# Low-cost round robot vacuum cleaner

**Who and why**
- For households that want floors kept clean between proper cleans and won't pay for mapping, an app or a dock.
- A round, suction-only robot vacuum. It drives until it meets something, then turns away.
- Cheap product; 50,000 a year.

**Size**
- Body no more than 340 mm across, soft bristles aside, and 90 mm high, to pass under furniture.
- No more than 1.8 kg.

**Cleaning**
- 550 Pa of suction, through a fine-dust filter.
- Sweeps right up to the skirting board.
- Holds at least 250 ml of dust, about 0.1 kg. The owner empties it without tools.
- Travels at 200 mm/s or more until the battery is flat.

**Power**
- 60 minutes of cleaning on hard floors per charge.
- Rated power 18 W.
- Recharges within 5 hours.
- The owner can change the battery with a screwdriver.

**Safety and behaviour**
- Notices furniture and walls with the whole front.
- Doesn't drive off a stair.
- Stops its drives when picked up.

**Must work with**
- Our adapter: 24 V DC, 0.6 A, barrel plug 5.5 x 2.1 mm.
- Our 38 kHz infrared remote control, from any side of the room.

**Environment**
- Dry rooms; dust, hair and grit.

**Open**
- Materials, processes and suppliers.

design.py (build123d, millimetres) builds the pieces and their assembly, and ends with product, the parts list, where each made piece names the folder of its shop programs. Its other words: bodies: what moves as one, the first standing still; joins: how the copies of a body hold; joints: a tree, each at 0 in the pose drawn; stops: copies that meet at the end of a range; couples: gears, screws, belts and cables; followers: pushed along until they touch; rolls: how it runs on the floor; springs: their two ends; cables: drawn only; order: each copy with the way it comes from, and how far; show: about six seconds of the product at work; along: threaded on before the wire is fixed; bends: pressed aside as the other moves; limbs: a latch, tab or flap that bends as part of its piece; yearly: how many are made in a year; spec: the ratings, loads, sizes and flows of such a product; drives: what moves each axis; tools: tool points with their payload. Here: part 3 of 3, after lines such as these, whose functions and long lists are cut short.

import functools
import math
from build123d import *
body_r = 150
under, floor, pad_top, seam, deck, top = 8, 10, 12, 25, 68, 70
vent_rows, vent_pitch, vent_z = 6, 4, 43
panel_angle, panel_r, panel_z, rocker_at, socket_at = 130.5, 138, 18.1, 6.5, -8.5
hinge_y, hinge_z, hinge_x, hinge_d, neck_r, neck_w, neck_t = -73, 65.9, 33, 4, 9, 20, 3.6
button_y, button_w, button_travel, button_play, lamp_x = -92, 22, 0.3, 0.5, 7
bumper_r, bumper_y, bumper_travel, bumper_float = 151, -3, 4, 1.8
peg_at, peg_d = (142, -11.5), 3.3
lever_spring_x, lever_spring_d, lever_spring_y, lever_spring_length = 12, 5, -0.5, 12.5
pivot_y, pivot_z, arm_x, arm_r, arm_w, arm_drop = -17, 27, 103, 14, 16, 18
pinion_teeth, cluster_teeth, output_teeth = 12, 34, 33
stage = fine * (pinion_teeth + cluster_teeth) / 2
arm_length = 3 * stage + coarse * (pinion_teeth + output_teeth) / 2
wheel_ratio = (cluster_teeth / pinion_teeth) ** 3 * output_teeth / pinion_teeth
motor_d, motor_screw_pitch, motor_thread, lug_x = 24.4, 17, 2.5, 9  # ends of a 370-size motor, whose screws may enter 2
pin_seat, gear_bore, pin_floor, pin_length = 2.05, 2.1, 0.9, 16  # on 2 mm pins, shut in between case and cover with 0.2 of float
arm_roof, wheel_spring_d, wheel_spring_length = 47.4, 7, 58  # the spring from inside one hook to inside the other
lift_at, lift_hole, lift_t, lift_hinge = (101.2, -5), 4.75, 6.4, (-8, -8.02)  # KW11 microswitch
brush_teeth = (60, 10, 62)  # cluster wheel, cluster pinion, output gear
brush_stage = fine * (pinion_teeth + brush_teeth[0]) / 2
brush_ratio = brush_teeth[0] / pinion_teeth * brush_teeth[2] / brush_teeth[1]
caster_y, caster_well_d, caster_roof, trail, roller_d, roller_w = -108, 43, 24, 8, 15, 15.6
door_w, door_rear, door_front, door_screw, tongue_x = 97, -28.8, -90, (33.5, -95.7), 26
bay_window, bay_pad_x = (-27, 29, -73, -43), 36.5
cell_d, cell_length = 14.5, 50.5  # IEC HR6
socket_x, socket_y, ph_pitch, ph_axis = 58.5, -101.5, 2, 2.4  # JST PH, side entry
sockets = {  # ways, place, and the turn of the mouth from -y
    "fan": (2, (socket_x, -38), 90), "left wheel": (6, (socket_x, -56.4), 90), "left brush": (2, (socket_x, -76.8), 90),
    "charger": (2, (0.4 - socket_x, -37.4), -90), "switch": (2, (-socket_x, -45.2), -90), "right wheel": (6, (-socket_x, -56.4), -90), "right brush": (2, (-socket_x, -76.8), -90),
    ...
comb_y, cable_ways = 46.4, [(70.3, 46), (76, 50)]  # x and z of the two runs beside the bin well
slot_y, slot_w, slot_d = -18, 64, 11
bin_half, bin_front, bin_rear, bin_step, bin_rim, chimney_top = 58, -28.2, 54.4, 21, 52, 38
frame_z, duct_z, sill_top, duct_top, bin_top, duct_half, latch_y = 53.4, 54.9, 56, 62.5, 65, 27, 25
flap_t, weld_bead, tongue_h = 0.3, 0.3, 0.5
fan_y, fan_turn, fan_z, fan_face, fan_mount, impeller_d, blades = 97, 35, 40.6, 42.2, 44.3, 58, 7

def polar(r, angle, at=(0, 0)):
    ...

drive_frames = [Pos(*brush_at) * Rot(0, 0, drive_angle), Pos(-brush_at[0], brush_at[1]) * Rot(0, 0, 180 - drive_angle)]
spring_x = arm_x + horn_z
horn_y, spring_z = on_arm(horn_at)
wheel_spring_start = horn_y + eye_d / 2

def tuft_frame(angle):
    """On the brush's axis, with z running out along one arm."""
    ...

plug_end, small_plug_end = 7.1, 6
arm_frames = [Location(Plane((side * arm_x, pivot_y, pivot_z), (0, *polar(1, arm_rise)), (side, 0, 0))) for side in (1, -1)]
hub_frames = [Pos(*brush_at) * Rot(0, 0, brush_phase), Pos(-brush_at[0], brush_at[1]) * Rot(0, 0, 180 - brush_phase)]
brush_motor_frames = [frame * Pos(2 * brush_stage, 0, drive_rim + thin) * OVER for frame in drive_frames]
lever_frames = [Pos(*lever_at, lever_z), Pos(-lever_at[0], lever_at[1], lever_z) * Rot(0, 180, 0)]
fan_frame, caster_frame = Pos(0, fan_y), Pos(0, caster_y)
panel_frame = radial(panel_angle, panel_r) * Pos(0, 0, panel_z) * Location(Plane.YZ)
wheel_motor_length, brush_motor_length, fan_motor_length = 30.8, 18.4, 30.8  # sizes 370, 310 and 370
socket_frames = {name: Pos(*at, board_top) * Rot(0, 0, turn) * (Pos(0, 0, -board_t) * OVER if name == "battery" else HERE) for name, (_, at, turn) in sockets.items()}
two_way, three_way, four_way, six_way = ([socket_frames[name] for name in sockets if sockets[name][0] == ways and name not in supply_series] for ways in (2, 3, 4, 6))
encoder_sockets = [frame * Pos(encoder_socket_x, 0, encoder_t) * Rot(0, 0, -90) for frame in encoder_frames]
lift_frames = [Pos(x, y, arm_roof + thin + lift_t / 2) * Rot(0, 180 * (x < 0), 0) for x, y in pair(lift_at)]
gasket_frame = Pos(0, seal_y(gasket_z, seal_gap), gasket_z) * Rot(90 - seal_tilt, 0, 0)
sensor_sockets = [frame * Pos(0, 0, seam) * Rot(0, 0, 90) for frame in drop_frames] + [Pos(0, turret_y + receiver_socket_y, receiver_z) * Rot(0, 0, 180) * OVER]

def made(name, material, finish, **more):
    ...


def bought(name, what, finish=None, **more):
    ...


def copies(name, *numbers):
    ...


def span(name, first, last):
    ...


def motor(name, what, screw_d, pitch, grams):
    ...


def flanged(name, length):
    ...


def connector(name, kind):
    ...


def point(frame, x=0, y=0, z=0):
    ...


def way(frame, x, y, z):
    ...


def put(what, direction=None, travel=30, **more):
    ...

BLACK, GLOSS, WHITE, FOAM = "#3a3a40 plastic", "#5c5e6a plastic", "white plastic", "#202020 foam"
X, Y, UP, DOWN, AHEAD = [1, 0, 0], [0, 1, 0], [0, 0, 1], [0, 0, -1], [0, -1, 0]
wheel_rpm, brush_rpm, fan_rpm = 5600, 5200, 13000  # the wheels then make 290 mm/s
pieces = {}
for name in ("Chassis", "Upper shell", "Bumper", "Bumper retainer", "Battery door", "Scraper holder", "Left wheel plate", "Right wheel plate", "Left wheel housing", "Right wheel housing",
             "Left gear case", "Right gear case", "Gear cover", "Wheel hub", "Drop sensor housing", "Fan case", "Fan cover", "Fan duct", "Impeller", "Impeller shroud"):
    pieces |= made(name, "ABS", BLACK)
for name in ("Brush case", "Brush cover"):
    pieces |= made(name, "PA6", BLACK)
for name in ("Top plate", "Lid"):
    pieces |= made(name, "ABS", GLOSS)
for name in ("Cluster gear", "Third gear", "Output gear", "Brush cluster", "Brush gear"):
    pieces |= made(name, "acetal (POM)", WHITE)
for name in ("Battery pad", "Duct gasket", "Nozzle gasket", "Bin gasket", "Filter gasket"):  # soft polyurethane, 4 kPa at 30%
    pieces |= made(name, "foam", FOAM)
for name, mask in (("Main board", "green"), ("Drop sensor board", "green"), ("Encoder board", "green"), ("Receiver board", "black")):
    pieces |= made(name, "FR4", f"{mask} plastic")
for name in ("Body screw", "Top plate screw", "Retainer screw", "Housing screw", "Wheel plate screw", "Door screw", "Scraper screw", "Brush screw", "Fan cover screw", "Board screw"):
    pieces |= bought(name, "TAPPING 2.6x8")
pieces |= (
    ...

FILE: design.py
    made("Button", "PC", GLOSS)  # smoked, so that the lamp under it shows
    | made("Bumper lever", "acetal (POM)", "black plastic")  # with carbon black, so that its flag stops infrared light
    | made("Bumper strip", "rubber EPDM", "#a9b6cf rubber") | made("Turret lens", "PC", "clear") | made("Turret cap", "ABS", "#6c6d7e plastic")
    | made("Scraper blade", "rubber EPDM", "black rubber") | made("Tyre", "TPE", "#a2a2a4 rubber") | made("Brush hub", "TPU", BLACK) | made("Felt washer", "felt", "grey felt")
    | made("Pinion", "brass C360", "brass") | made("Wheel shaft", "cold-heading steel C10C", "blackened steel")
    | made("Wheel spring", "stainless steel 304", "stainless steel") | made("Lever spring", "stainless steel 304", "stainless steel")
    | made("Caster carrier", "acetal (POM)", BLACK) | made("Caster roller", "acetal (POM)", "#55555c plastic") | made("Caster stem", "cold-heading steel C10C", "zinc steel")
    | made("Drop sensor window", "PC", "clear") | made("Nozzle", "ABS", "#e07818 plastic")
    | made("Bin", "ABS", "clear") | made("Bin cover", "ABS", "clear")  # the transparent kind, MABS
    | made("Filter frame", "ABS", "grey plastic") | made("Inlet flap", "rubber NR", "black rubber") | made("Prefilter mesh", "fabric", "white fabric")
    | motor("Wheel motor", f"brushed DC motor, 370 size, 15 V 2.3 W, {wheel_rpm} rpm, knurled shaft, long at the rear, plastic end cap", 3, 0.5, 50)  # the encoder board's bare pads lie on the cap
    | motor("Brush motor", f"brushed DC motor, 310 size, 15 V 0.8 W, {brush_rpm} rpm, knurled shaft", 2, 0.4, 30)
    | motor("Fan motor", f"brushed DC motor, 370 size, 15 V 7 W, {fan_rpm} rpm, knurled shaft", 3, 0.5, 50)
    | bought("Battery pack", "NiMH battery pack 14.4 V 1000 mAh, 12 AA cells, with resettable fuse, 55 C thermostat and thermistor", "#2f8f4e plastic", material="plastic", grams=250)
    | bought("HEPA filter", "pleated HEPA filter cassette 100 x 44 x 10, E11", "white paper", material="paper", grams=11)
    | bought("Bristle tuft", "nylon bristle tuft 4 x 67", "#8e8e92 plastic", material="PA6", grams=0.5, flexible=True)
    | bought("Bush", "sintered bronze bush 4 x 6 x 4, oil-filled", "bronze", material="sintered bronze")
    | bought("Fan grommet", "rubber grommet 4 x 5.8 x 7.8", "black rubber", material="rubber") | bought("Fan mount sleeve", "brass spacer 2.7 x 4 x 4.2", "brass", material="brass")
    | bought("Lid magnet", "MAGNET 5x2") | bought("Deck magnet", "MAGNET 5x2")
    | bought("Main switch", "snap-in rocker switch KCD11, 3 A", "black plastic", material="PA6", grams=2)
    | bought("Charging socket", "snap-in DC socket 5.5 x 2.1, 30 V 2 A", "black plastic", material="PA6", grams=2)
    | bought("Bumper switch", "slotted optical switch ITR9608", "black plastic", material="PC", grams=0.8)
    | bought("Key base", "tactile switch 6 x 6 x 7, 2.5 N", "black plastic", material="PA6", grams=0.2) | bought("Key plunger", "tactile switch 6 x 6 x 7, 2.5 N", "black plastic", material="PA6", grams=0.1)
    | bought("Lift switch", "microswitch KW11 with lever, 0.3 N", "black plastic", material="PBT-GF30", grams=1.6) | bought("Lift switch lever", "microswitch KW11 with lever, 0.3 N", "stainless steel", material="steel", grams=0.2)
    | bought("Encoder magnet", "plastic-bonded ferrite disc 14 x 2.5, 8 poles, for a 2 mm shaft", "dark grey plastic", material="PA6", grams=1.3)
    | connector("Two-way", "JST PH, 2 ways, 2 A") | connector("Three-way", "JST PH, 3 ways, 2 A") | connector("Four-way", "JST PH, 4 ways, 2 A")
    | connector("Five-way", "JST PH, 5 ways, 2 A") | connector("Six-way", "JST PH, 6 ways, 2 A") | connector("Sensor", "JST SH, 3 ways, 1 A")
    | connector("Charge lead", "JST EH, 2 ways, 3 A") | connector("Switch lead", "Molex Micro-Latch, 2 ways, 2 A") | connector("Battery lead", "Molex Micro-Latch, 3 ways, 2 A")
    | bought("Gear pin", f"ISO2338 2x{pin_length}") | bought("Brush pin", "ISO2338 2x10") | bought("Caster axle", "ISO2338 2x22")
    | bought("Brush drive screw", "TAPPING 2.6x12") | bought("Nozzle screw", "TAPPING 2.2x6.5") | bought("Gear cover screw", "TAPPING 2.2x6.5")
    | bought("Lift switch screw", "TAPPING 2.2x13") | flanged("Lever screw", 6.5) | flanged("Fan mount screw", 12)
    | bought("Motor screw", "ISO7045 M3x4") | bought("Brush motor screw", "ISO7045 M2x3") | bought("Fan motor screw", "ISO10642 M3x4")  # these three carry a nylon locking patch
)

bin_parts = ["Bin-1", "Inlet flap-1", "Bin gasket-1", "Filter frame-1", "Prefilter mesh-1", "Filter gasket-1", "HEPA filter-1", "Bin cover-1"]
main_sockets = ["Charge lead socket-1", "Switch lead socket-1", *span("Two-way socket", 1, 3), *span("Six-way socket", 1, 2), "Four-way socket-1", *span("Three-way socket", 1, 3), "Battery lead socket-1"]
sway_r = 240
bumper_sway = round(math.degrees(bumper_travel / 2 / (sway_r + peg_at[0])), 1)
bodies = {
    "frame": ["Chassis-1"],
    "lid": ["Lid-1", *span("Lid magnet", 1, 2)],
    "button": ["Button-1", "Key plunger-1"],
    "bumper": ["Bumper-1", "Bumper strip-1", "Bumper retainer-1", "Turret lens-1", "Turret cap-1", "Receiver board-1", "Sensor socket-4", "Sensor plug-4", *span("Retainer screw", 1, 5)],
    "caster": ["Caster carrier-1", "Caster stem-1", "Caster axle-1"],
    "roller": ["Caster roller-1"],
    "fan": ["Fan motor rotor-1", "Impeller-1", "Impeller shroud-1"],
    "bin": bin_parts,
}
joints = [
    # Both pairs of magnets hold the lid shut; open, it leans past centre on the top plate's edge
    {"name": "lid", "type": "hinge", "on": "frame", "moves": "lid", "at": [0, hinge_y, hinge_z], "axis": X, "range": [0, 90], "holds_by": ["Lid magnet-1", "Deck magnet-1"]},
    # The button rests on the key, whose own spring lifts it; its flange keeps it in, with play
    {"name": "button", "type": "slide", "on": "frame", "moves": "button", "at": [0, button_y, 62], "axis": DOWN, "range": [0, button_travel], "holds_by": ["Key base-1", "Key plunger-1"]},
    {"name": "bumper", "type": "turn-slide", "on": "frame", "moves": "bumper", "at": [0, peg_at[1] + sway_r, seam], "axis": Y, "about": UP,
     "range": {"slide": [0, bumper_travel], "turn": [-bumper_sway, bumper_sway]}, "after": {"bumper.slide": bumper_travel / 2}},
    {"name": "caster swivel", "type": "hinge", "on": "frame", "moves": "caster", "at": [0, caster_y, 30], "axis": UP},
    {"name": "caster roller", "type": "hinge", "on": "caster", "moves": "roller", "at": [0, caster_y - trail, roller_d / 2], "axis": X},
    {"name": "fan", "type": "hinge", "on": "frame", "moves": "fan", "at": [0, fan_y, fan_z], "axis": UP},
    # The bin stands in its well against the duct's gasket, and ribs of the shut lid hold it down
    {"name": "bin", "type": "slide", "on": "frame", "moves": "bin", "at": [0, latch_y, 30], "axis": UP, "range": [0, 70], "after": {"lid": 90}, "comes_out": True, "holds_by": "hand"},
]
stops = [
    {"joint": "lid", "at": 0, "between": ["Lid-1", "Upper shell-1"]},
    {"joint": "lid", "at": 90, "between": ["Lid-1", "Top plate-1"]},
    {"joint": "button", "at": button_travel, "between": ["Key plunger-1", "Key base-1"]},
    {"joint": "bumper.slide", "at": 0, "between": ["Bumper retainer-1", "Chassis-1"]},
    {"joint": "bumper.slide", "at": bumper_travel, "between": ["Bumper retainer-1", "Chassis-1"]},
    {"joint": "bumper.slide", "at": bumper_travel, "between": ["Bumper-1", "Top plate-1"]},
    {"joint": "bin", "at": 0, "between": ["Bin-1", "Chassis-1"]},
]
joins = [
    ["Bumper strip-1", "Bumper-1", "glue"], ["Turret lens-1", "Bumper-1", "glue"], ["Turret cap-1", "Turret lens-1", "glue"],
    *[[c, "Lid-1", "glue"] for c in span("Lid magnet", 1, 2)], *[[c, "Upper shell-1", "glue"] for c in span("Deck magnet", 1, 2)],
    *[[c, "Chassis-1", "glue"] for c in span("Battery pad", 1, 2)], ["Main switch-1", "Chassis-1", "snap"], ["Charging socket-1", "Chassis-1", "snap"],
    ["Caster stem-1", "Caster carrier-1", "press"], ["Caster axle-1", "Caster carrier-1", "snap"],
    ["Impeller-1", "Fan motor rotor-1", "press"],
    # Ultrasonic, ABS on ABS. Shroud and duct are drawn on the tips of the energy directors, and sink 0.3 as these melt
    ["Impeller shroud-1", "Impeller-1", "weld"], ["Fan duct-1", "Fan cover-1", "weld"],
    ["Inlet flap-1", "Bin-1", "glue"],  # along its front edge only
    ["Duct gasket-1", "Fan duct-1", "glue"], ["Duct gasket-1", "Fan cover-1", "glue"], ["Nozzle gasket-1", "Nozzle-1", "glue"],
    ["Bin gasket-1", "Filter frame-1", "glue"], ["Prefilter mesh-1", "Filter frame-1", "glue"], ["Filter gasket-1", "Prefilter mesh-1", "glue"],
    ["Bin cover-1", "Bin-1", "snap"],
    *[[c, "Main board-1", "solder"] for c in ["Key base-1", *span("Bumper switch", 1, 2), *main_sockets]],
    *[[c, board, "solder"] for c, board in zip(span("Sensor socket", 1, 4), [*span("Drop sensor board", 1, 3), "Receiver board-1"])],
    *[[c.replace("socket", "plug"), c, "snap"] for c in main_sockets + span("Five-way socket", 1, 2) + span("Sensor socket", 1, 4)],  # friction locks, which a pull undoes
]
drives = [{"joint": "fan", "by": ["Fan motor-1", "Fan motor rotor-1"], "rated": 0.0033, "peak": 0.015, "speed": 6 * fan_rpm}]
couples, followers, springs, modules = [], [], [], []

for n, (side, s) in enumerate((("left", 1), ("right", -1)), 1):
    arm, drive, brush_motor_frame, lever = arm_frames[n - 1], drive_frames[n - 1], brush_motor_frames[n - 1], lever_frames[n - 1]
    case, housing, plate = (f"{side.capitalize()} {part}-1" for part in ("gear case", "wheel housing", "wheel plate"))
    one, two, three = (lambda name: f"{name}-{n}"), (lambda name: span(name, 2 * n - 1, 2 * n)), (lambda name: span(name, 3 * n - 2, 3 * n))
    out, inward, brush_pinion = [s, 0, 0], [-s, 0, 0], f"Pinion-{n + 2}"
    encoder_socket, encoder_plug, lift = one("Five-way socket"), one("Five-way plug"), lift_frames[n - 1]

    # Wheel train, from the wheel back to the motor: joint, copies, the place along the arm, and its turns for one of the stage before
    train = [
        (f"{side} wheel", [one("Output gear"), one("Wheel shaft"), one("Wheel hub"), one("Tyre")], arm_length, None),
        (f"{side} third gear", [one("Third gear")], 3 * stage, output_teeth / pinion_teeth),
        (f"{side} second gear", two("Cluster gear")[1:], 2 * stage, cluster_teeth / pinion_teeth),
        (f"{side} first gear", two("Cluster gear")[:1], stage, cluster_teeth / pinion_teeth),
        (f"{side} wheel rotor", [one("Pinion"), one("Wheel motor rotor"), one("Encoder magnet")], 0, cluster_teeth / pinion_teeth),
    ]
    brush_train = [
        (f"{side} brush", [one("Brush gear"), one("Felt washer"), one("Brush hub"), one("Brush screw"), *three("Bristle tuft")], 0, None),
        (f"{side} brush cluster", [one("Brush cluster")], brush_stage, brush_teeth[2] / brush_teeth[1]),
        (f"{side} brush rotor", [brush_pinion, one("Brush motor rotor")], 2 * brush_stage, brush_teeth[0] / pinion_teeth),
    ]
    bodies[f"{side} arm"] = [case, one("Gear cover"), one("Wheel motor"), *three("Gear pin"), *two("Bush"), *two("Motor screw"), *three("Gear cover screw"), one("Encoder board"), encoder_socket, encoder_plug]
    bodies[f"{side} lift lever"] = [one("Lift switch lever")]
    bodies[f"{side} lever"] = [one("Bumper lever")]
    joints += [
        {"name": f"{side} arm", "type": "hinge", "on": "frame", "moves": f"{side} arm", "at": point(arm), "axis": [-1, 0, 0], "range": [0, arm_drop], "lifted": True},
        {"name": f"{side} lever", "type": "hinge", "on": "frame", "moves": f"{side} lever", "at": point(lever), "axis": [0, 0, s], "range": [0, 7]},
        {"name": f"{side} lift lever", "type": "hinge", "on": "frame", "moves": f"{side} lift lever", "at": point(lift, *lift_hinge), "axis": [0, 0, s], "range": [0, 13]},
    ]
    for gears, carrier, frame, z, axis in ((train, f"{side} arm", arm, 6, X), (brush_train, "frame", drive, 20, [0, 0, -s])):
        for k, (name, parts, x, ratio) in enumerate(gears):
            bodies[name] = parts
            joints.append({"name": name, "type": "hinge", "on": carrier, "moves": name, "at": point(frame, x, 0, z), "axis": axis})
            if ratio:
                couples.append({"follows": name, "drive": gears[k - 1][0], "ratio": -ratio, "between": [parts[0], gears[k - 1][1][0]]})
    stops += [{"joint": f"{side} arm", "at": 0, "between": [case, housing]}, {"joint": f"{side} arm", "at": arm_drop, "between": [case, housing]}]
    followers += [{"joint": f"{side} lever", "between": [one("Bumper lever"), "Bumper-1"], "toward": -1},
                  {"joint": f"{side} lift lever", "between": [one("Lift switch lever"), case], "toward": -1}]  # it switches once the wheel hangs about 12 down
    springs += [
        {"copy": one("Wheel spring"), "from": [f"{side} arm", [s * spring_x, wheel_spring_start, spring_z]], "to": ["frame", [s * spring_x, wheel_spring_start + wheel_spring_length, spring_z]]},
        {"copy": one("Lever spring"), "from": [f"{side} lever", point(lever, lever_spring_x, lever_spring_y)], "to": ["frame", point(lever, lever_spring_x, lever_spring_y + lever_spring_length)]},
    ]
    drives += [
        {"joint": f"{side} wheel", "by": [one("Wheel motor"), one("Wheel motor rotor")], "rated": 0.1, "peak": 0.3, "speed": round(6 * wheel_rpm / wheel_ratio)},
        {"joint": f"{side} brush", "by": [one("Brush motor"), one("Brush motor rotor")], "rated": 0.02, "peak": 0.06, "speed": round(6 * brush_rpm / brush_ratio)},
    ]
    joins += [[a, b, "press"] for a, b in (
        (one("Pinion"), one("Wheel motor rotor")), (brush_pinion, one("Brush motor rotor")), (one("Output gear"), one("Wheel shaft")), (one("Wheel hub"), one("Wheel shaft")),
        (one("Encoder magnet"), one("Wheel motor rotor")),
        *[(c, case) for c in two("Bush")])]  # gear and hub shut the bushes in, and the housing the hub
    joins += [[encoder_socket, one("Encoder board"), "solder"], [one("Encoder board"), one("Wheel motor"), "solder"]]
    joins += [[one("Tyre"), one("Wheel hub"), "overmould"], *[[one("Brush hub"), c, "overmould"] for c in three("Bristle tuft")]]
    modules += [
        {"group": f"{side} wheel module", "steps": [
            put(case), put(two("Bush")[0], inward), put(two("Bush")[1], out), put([one("Wheel motor"), one("Wheel motor rotor")], inward, 45), put(two("Motor screw"), out),
            put(one("Pinion"), out), put(three("Gear pin"), out), put(two("Cluster gear")[0], out), put(two("Cluster gear")[1], out), put(one("Third gear"), out),
            {"group": f"{side} axle", "steps": [put(one("Wheel shaft")), put(one("Output gear"), out)]}, put(f"@{side} axle", out, 45),
            put(one("Gear cover"), out), put(three("Gear cover screw"), out),
            {"group": f"{side} tyre", "steps": [put(one("Wheel hub")), put(one("Tyre"), inward)]},  # it comes from the mould on its hub
            put(f"@{side} tyre", inward, 45),
            {"group": f"{side} encoder", "steps": [put(one("Encoder board")), put(encoder_socket, inward), put(encoder_plug, way(arm, -1, 0, 0), 8)]},
            put(f"@{side} encoder", inward), put(one("Encoder magnet"), inward),
            put(housing, UP, 70), put(one("Wheel spring"), UP), put([one("Lift switch"), one("Lift switch lever")], UP), put(one("Lift switch screw"), UP)]},
        put(f"@{side} wheel module", UP, 90), put(copies("Housing screw", n, n + 2, n + 4), UP, 60),
        put(plate, DOWN), put(copies("Wheel plate screw", n, n + 2, n + 4), DOWN),
        {"group": f"{side} brush drive", "steps": [
            put(one("Brush case")), put(one("Brush pin"), UP), put(one("Brush gear"), UP), put(one("Brush cluster"), UP),
            {"group": f"{side} brush motor", "steps": [put(one("Brush cover")), put([one("Brush motor"), one("Brush motor rotor")], UP), put(two("Brush motor screw"), DOWN), put(brush_pinion, DOWN)]},
            put(f"@{side} brush motor", UP)]},
        put(f"@{side} brush drive", UP, 70), put(three("Brush drive screw"), UP, 50),
    ]

brushes = []
for n, frame in enumerate(hub_frames, 1):
    tufts = [put(f"Bristle tuft-{3 * n - 2 + k}", way(frame * tuft_frame(120 * k), 0, 0, 1), 20) for k in range(3)]  # the hub is moulded round them
    brushes += [{"group": f"brush {n}", "steps": [put(f"Brush hub-{n}"), *tufts]}, put(f"Felt washer-{n}", DOWN), put(f"@brush {n}", DOWN), put(f"Brush screw-{n}", DOWN)]

drop_sensors = []
for n in (1, 2, 3):
    drop_sensors += [{"group": f"drop sensor {n}", "steps": [put(f"Drop sensor board-{n}"), put(f"Sensor socket-{n}", UP), put(f"Sensor plug-{n}", UP)]}, put(f"@drop sensor {n}", UP, 60)]
plugs = [put(c.replace("socket", "plug"), way(frame, 0, -1, 0), 8) for c, frame in zip(main_sockets, [socket_frames["charger"], socket_frames["switch"], *two_way, *six_way, *four_way, *three_way, socket_frames["battery"]])]

order = [
    put("Chassis-1"), put(["Main switch-1", "Charging socket-1"], way(panel_frame, 0, 0, 1)),
    put(span("Drop sensor window", 1, 3), UP, 60), put(span("Drop sensor housing", 1, 3), UP, 60), *drop_sensors,
    put("Caster stem-1", UP, 50),
    {"group": "caster", "steps": [put("Caster carrier-1"), {"group": "roller", "steps": [put("Caster roller-1"), put("Caster axle-1", X)]}, put("@roller", DOWN)]}, put("@caster", DOWN),
    *modules,
    put("Nozzle-1", UP, 70), put(span("Nozzle screw", 1, 2), UP, 60), put("Nozzle gasket-1", UP, 60),
    {"group": "fan", "steps": [
        put("Fan case-1"), put(span("Fan grommet", 1, 3), DOWN), put(span("Fan mount sleeve", 1, 3), DOWN),
        put(["Fan motor-1", "Fan motor rotor-1"], DOWN, 45), put(span("Fan motor screw", 1, 2), UP),
        {"group": "impeller", "steps": [put("Impeller-1"), put("Impeller shroud-1", UP)]}, put("@impeller", UP),
        {"group": "duct", "steps": [put("Fan cover-1"), put("Fan duct-1", UP)]}, put("@duct", UP), put(span("Fan cover screw", 1, 3), UP), put("Duct gasket-1", way(gasket_frame, 0, 0, 1))]},
    put("@fan", UP, 70), put(span("Fan mount screw", 1, 3), UP, 60),
    {"group": "board", "steps": [put("Main board-1"), put(span("Bumper switch", 1, 2), UP), put(["Key base-1", "Key plunger-1"], UP), put(main_sockets[:-1], UP), put(main_sockets[-1], DOWN)]},
    put("@board", UP), put(span("Board screw", 1, 3), UP), *plugs[:-1],
    {"group": "bin", "steps": [
        put("Bin-1"), put("Inlet flap-1", UP),
        {"group": "filter", "steps": [put("Filter frame-1"), put("Bin gasket-1", DOWN), put("Prefilter mesh-1", UP), put("Filter gasket-1", UP), put("HEPA filter-1", UP)]}, put("@filter", UP), put("Bin cover-1", UP)]},
    put("@bin", UP, 70),
    {"group": "top", "steps": [
        put("Upper shell-1"), put(span("Deck magnet", 1, 2), UP), put("Button-1", UP), {"group": "lid", "steps": [put("Lid-1"), put(span("Lid magnet", 1, 2), DOWN)]}, put("@lid", UP),
        put("Top plate-1", UP), put(span("Top plate screw", 1, 8), DOWN, 50),
        put(span("Bumper lever", 1, 2), DOWN, 50), put(span("Lever screw", 1, 2), DOWN, 50), put(span("Lever spring", 1, 2), DOWN, 50)]},
    put("@top", UP, 60), put(span("Body screw", 1, 6), DOWN, 60),
    {"group": "bumper", "steps": [
        put("Bumper-1"), {"group": "receiver", "steps": [put("Receiver board-1"), put("Sensor socket-4", DOWN)]}, put("@receiver", UP),
        put("Turret lens-1", UP), put("Turret cap-1", UP), put("Bumper strip-1", AHEAD, 160), put("Sensor plug-4", DOWN, 8)]},  # with the bumper held over the nose, on the 90 of lead that hang out
    put("@bumper", path=[[0, -10, 0], [0, 0, 60]]), put("Bumper retainer-1", DOWN, 50), put(span("Retainer screw", 1, 5), DOWN, 60),
    {"group": "scraper", "steps": [put("Scraper holder-1"), put("Scraper blade-1", UP)]}, put("@scraper", DOWN), put(span("Scraper screw", 1, 3), DOWN),
    put(span("Battery pad", 1, 2), DOWN, 50), put("Battery lead plug-1", path=[[-plug_end - 0.5, 0, 0], [0, 0, -60]]), put("Battery pack-1", DOWN, 50),
    put("Battery door-1", [0, *polar(1, -165)], 30, turn={"at": [0, door_rear, under + 1], "axis": X, "angle": 15}), put(span("Door screw", 1, 2), DOWN),
    *brushes,
]


def lead(finish, d, corners, end="frame"):
    """A lead that runs straight from corner to corner and rounds each; its far end is fast to the body named."""
    corners = [Vector(c) for c in corners]
    runs = [(b - a).normalized() for a, b in zip(corners, corners[1:])]
    marks = [(corners[0], runs[0])]
    for corner, before, after in zip(corners[1:], runs, runs[1:]):
        reach = (3 * d + 1) * math.tan(math.radians(before.get_angle(after)) / 2)
        marks += [(corner - before * reach, before), (corner + after * reach, after)]
    marks.append((corners[-1], runs[-1]))
    owners = ["frame"] * (len(marks) - 3) + [end] * 3
    return {"d": d, "finish": finish, "through": [[owner, [round(v, 2) for v in at], [round(v, 3) for v in run]] for owner, (at, run) in zip(owners, marks)]}


def from_plug(name, pin, run):
    """Where a core leaves its plug, and the corner after its first straight run."""
    return [point(socket_frames[name], pin, -plug_end - k, ph_axis) for k in (0, run)]


def twin(name, run, corners, frame, lugs, end="frame"):
    """A red and a black 26 AWG wire from a plug to two solder lugs, which point to -z in their frame."""
    return [lead(f"{colour} plastic", 1.2, [*from_plug(name, k * ph_pitch / 2, run), *[Vector(c) + Vector(k, k, k) * 0.5 for c in corners], *[point(frame, k * lugs[0], 0, -lugs[1] - z) for z in (6, 0)]], end)
            for k, colour in ((-1, "red"), (1, "black"))]


def sensor_lead(name, frame, rise, end="frame", loop=()):
    """Three 30 AWG wires with a plug at each end, in the first three ways of each."""
    spare = sockets[name][0] - 3
    return [lead(f"{colour} plastic", 0.8, [*from_plug(name, (k - spare / 2) * ph_pitch, 7), *[Vector(c) + Vector(k, k, k) * 0.6 for c in loop], *[point(frame, k, 0.5, small_plug_end + z) for z in (rise, 0)]], end)
            for k, colour in ((-1, "red"), (0, "white"), (1, "black"))]


def wheel_lead(name, frame, end):
    """Five 28 AWG wires, pin to pin, crimped at both ends, with slack for the arm's swing."""
    return [lead(f"{colour} plastic", 0.9, [*from_plug(name, (k - 2.5) * ph_pitch, 9), *[point(frame, (k - 2) * ph_pitch, -plug_end - run, ph_axis) for run in (9, 0)]], end)
            for k, colour in enumerate(("red", "black", "orange", "grey", "yellow"))]


def lift_lead(name, switch):
    """Two 30 AWG wires from the wheel's plug to the lift switch's common and normally closed lugs; the first shares the ground's crimp."""
    leads = []
    for k, lug, z in ((3, -8, 60), (5, 8, 61.5)):
        x, y, middle = point(switch, lug, 5.2)
        start, turn = (point(socket_frames[name], (k - 2.5) * ph_pitch, -plug_end - run, ph_axis + 0.9) for run in (0, 5))
        leads.append(lead("green plastic", 0.8, [start, turn, (*turn[:2], z), (x, y, z), (x, y, middle + 1.4)]))
    return leads


def battery_lead(k, colour):
    """100 long, so that the pack lies beside its bay while it is plugged in; it then folds into the window over the pack."""
    (x0, y0, z), (x1, _, _) = from_plug("battery", k * ph_pitch, 37 - 1.5 * k)
    y1 = bay_window[3] - 5 - 1.5 * k
    return lead(f"{colour} plastic", 1.2, [(x0, y0, z), (x1, y0, z), (x1, y1, z), (20, y1, z), (20, y1, floor + 2 * cell_d)])


(low_x, low_z), (high_x, high_z) = cable_ways

# Electrics
# Rails:  BAT    14.4 V from the NiMH pack, through its resettable fuse, its thermostat and the main switch, which cuts all drives; 0.8 A running, so 75 minutes from 1000 mAh, and 2 A at the most, as the fan starts alone
#         VIN    24 V 0.6 A from the adapter at the charging socket, through a resettable fuse; a self-oscillating step-down stage charges the pack with 0.25 A, in about 4.7 hours, with the main switch on;
#                the controller ends the charge by the pack's voltage and thermistor, and the pack's thermostat stands behind it
#         +3V3   from an AP63203 step-down converter, 0.15 A, for the STM32G030 and the sensors; it shuts off under 11.8 V, and a flat pack then gives less than 0.1 mA
# Wheel motors, 0.07 A each on a hard floor, 0.15 A rated, and limited to 0.33 A, which the gears bear: a DRV8870 bridge each, leads "left wheel" and "right wheel"
# Wheel encoders, 250 pulses a turn, and lift switches, which open as a wheel drops and so stop all drives: digital inputs, by the same leads
# Brush motors, 0.06 A each and cut off at 0.15 A, and fan motor, 0.5 A, 1.8 A at the start and cut off at 0.9 A after it: each has an AO3400 switch, a flyback diode,
#         a shunt on an analogue input and a resettable fuse of its own, leads "left brush", "right brush" and "fan"
# Drop sensors: pulsed by an AO3401 and read by three analogue inputs, each through a capacitor and an amplifier that pass only the pulses, leads "left drop", "nose drop" and "right drop"
# Infrared receiver: a digital input, lead "receiver". The two bumper switches, pulsed with the drop sensors, and the start and stop key stand on the main board
cables = [
    *[battery_lead(k, colour) for k, colour in ((-1, "red"), (0, "yellow"), (1, "black"))],
    *twin("switch", 11, [(-high_x, -14, high_z), (-high_x, comb_y + 9, high_z), (-74, 74, 21)], panel_frame * Pos(rocker_at, 0), (2.5, 13)),
    *twin("charger", 6.5, [(-low_x, -14, low_z), (-low_x, comb_y + 11, low_z), (-64, 80, 21)], panel_frame * Pos(socket_at, 0), (2.5, 14)),
    *twin("fan", 6.5, [(low_x, -14, low_z), (low_x, comb_y + 15, low_z), (60, 72, 14), (25, 76, 11.4)], fan_frame * Pos(0, 0, fan_face - fan_motor_length - 1) * Rot(-90, 0, 0), (lug_x, 1)),
    *sensor_lead("nose drop", sensor_sockets[1], 10),
    *sensor_lead("receiver", sensor_sockets[3], 14, "bumper", [(14, -117, 31), (36, -122, 31), (36, -122, 44), (0, -123, 47)]),  # 125 long; its slack lies inside the nose
]
for n, (side, s) in enumerate((("left", 1), ("right", -1))):
    cables += [
        *wheel_lead(f"{side} wheel", encoder_sockets[n], f"{side} arm"),
        *lift_lead(f"{side} wheel", lift_frames[n]),
        *twin(f"{side} brush", 12, [(s * 80, -89, 54)], brush_motor_frames[n], (lug_x, brush_motor_length + 1.7)),  # both alike: the board feeds the right one the other way round, so both brushes sweep inward
        *sensor_lead(f"{side} drop", sensor_sockets[2 - 2 * n], 19),
    ]

flap_root = slot_y - slot_d / 2
product = {
    "name": "Robot vacuum cleaner",
    "yearly": 50000,
    "pieces": pieces,
    "bodies": bodies,
    "joins": joins,
    "joints": joints,
    "stops": stops,
    "couples": couples,
    "followers": followers,
    # The air lifts the flap, a sheet that curls along its length
    "limbs": [{"name": "flap", "of": "Inlet flap-1", "box": [[-slot_w, flap_root, chimney_top - 1], [slot_w, 0, chimney_top + 1]], "at": [0, flap_root, chimney_top + flap_t / 2], "axis": X, "range": [0, 45]}],
    "bends": [[tuft, other] for tuft in span("Bristle tuft", 1, 6) for other in ("Caster roller-1", "Scraper blade-1")],
    "springs": springs,
    "drives": drives,
    "cables": cables,
    "rolls": {"along": AHEAD, "wheels": [["left wheel", "Tyre-1"], ["right wheel", "Tyre-2"], ["caster roller", "Caster roller-1"]]},
    "tools": [{"on": "Bin-1", "at": [0, latch_y, 25], "payload_kg": 0.1}],
    "order": order,
    "show": [
        {"move": {"button": button_travel, "caster swivel": 180, "flap": 45}, "seconds": 0.4},
        {"move": {"button": 0, "roll": 450, "left brush": 1500, "right brush": 1500, "fan": 7200}, "seconds": 1.6, "steady": True},
        {"move": {"bumper.slide": bumper_travel}, "seconds": 0.3},
        {"move": {"bumper.slide": bumper_travel / 2}, "seconds": 0.15},
        {"move": {"bumper.turn": bumper_sway}, "seconds": 0.25},
        {"move": {"bumper.turn": 0}, "seconds": 0.25},
        {"move": {"bumper.slide": 0, "roll": 250, "caster swivel": 0, "left brush": 2520, "right brush": 2520, "fan": 12000}, "seconds": 1, "steady": True},
        {"move": {"lid": 90, "flap": 0}, "seconds": 1},
        {"move": {"bin": 70}, "seconds": 0.8},
        {"move": {"bin": 0}, "seconds": 0.6},
        {"move": {"lid": 0}, "seconds": 0.7},
    ],
    "spec": {"size": [None, None, 81], "grams": 1600, "volts": 14.4, "watts": 18, "run_hours": 1,
             "flows": [{"of": "air", "bar": 0.0055, "in": [0, slot_y, under + 1], "out": [0, body_r - 1.5, vent_z + vent_pitch / 2], "open": {"flap": 45}, "bore": 2}]},  # many narrow ways side by side: the filter's pores and the vents
}
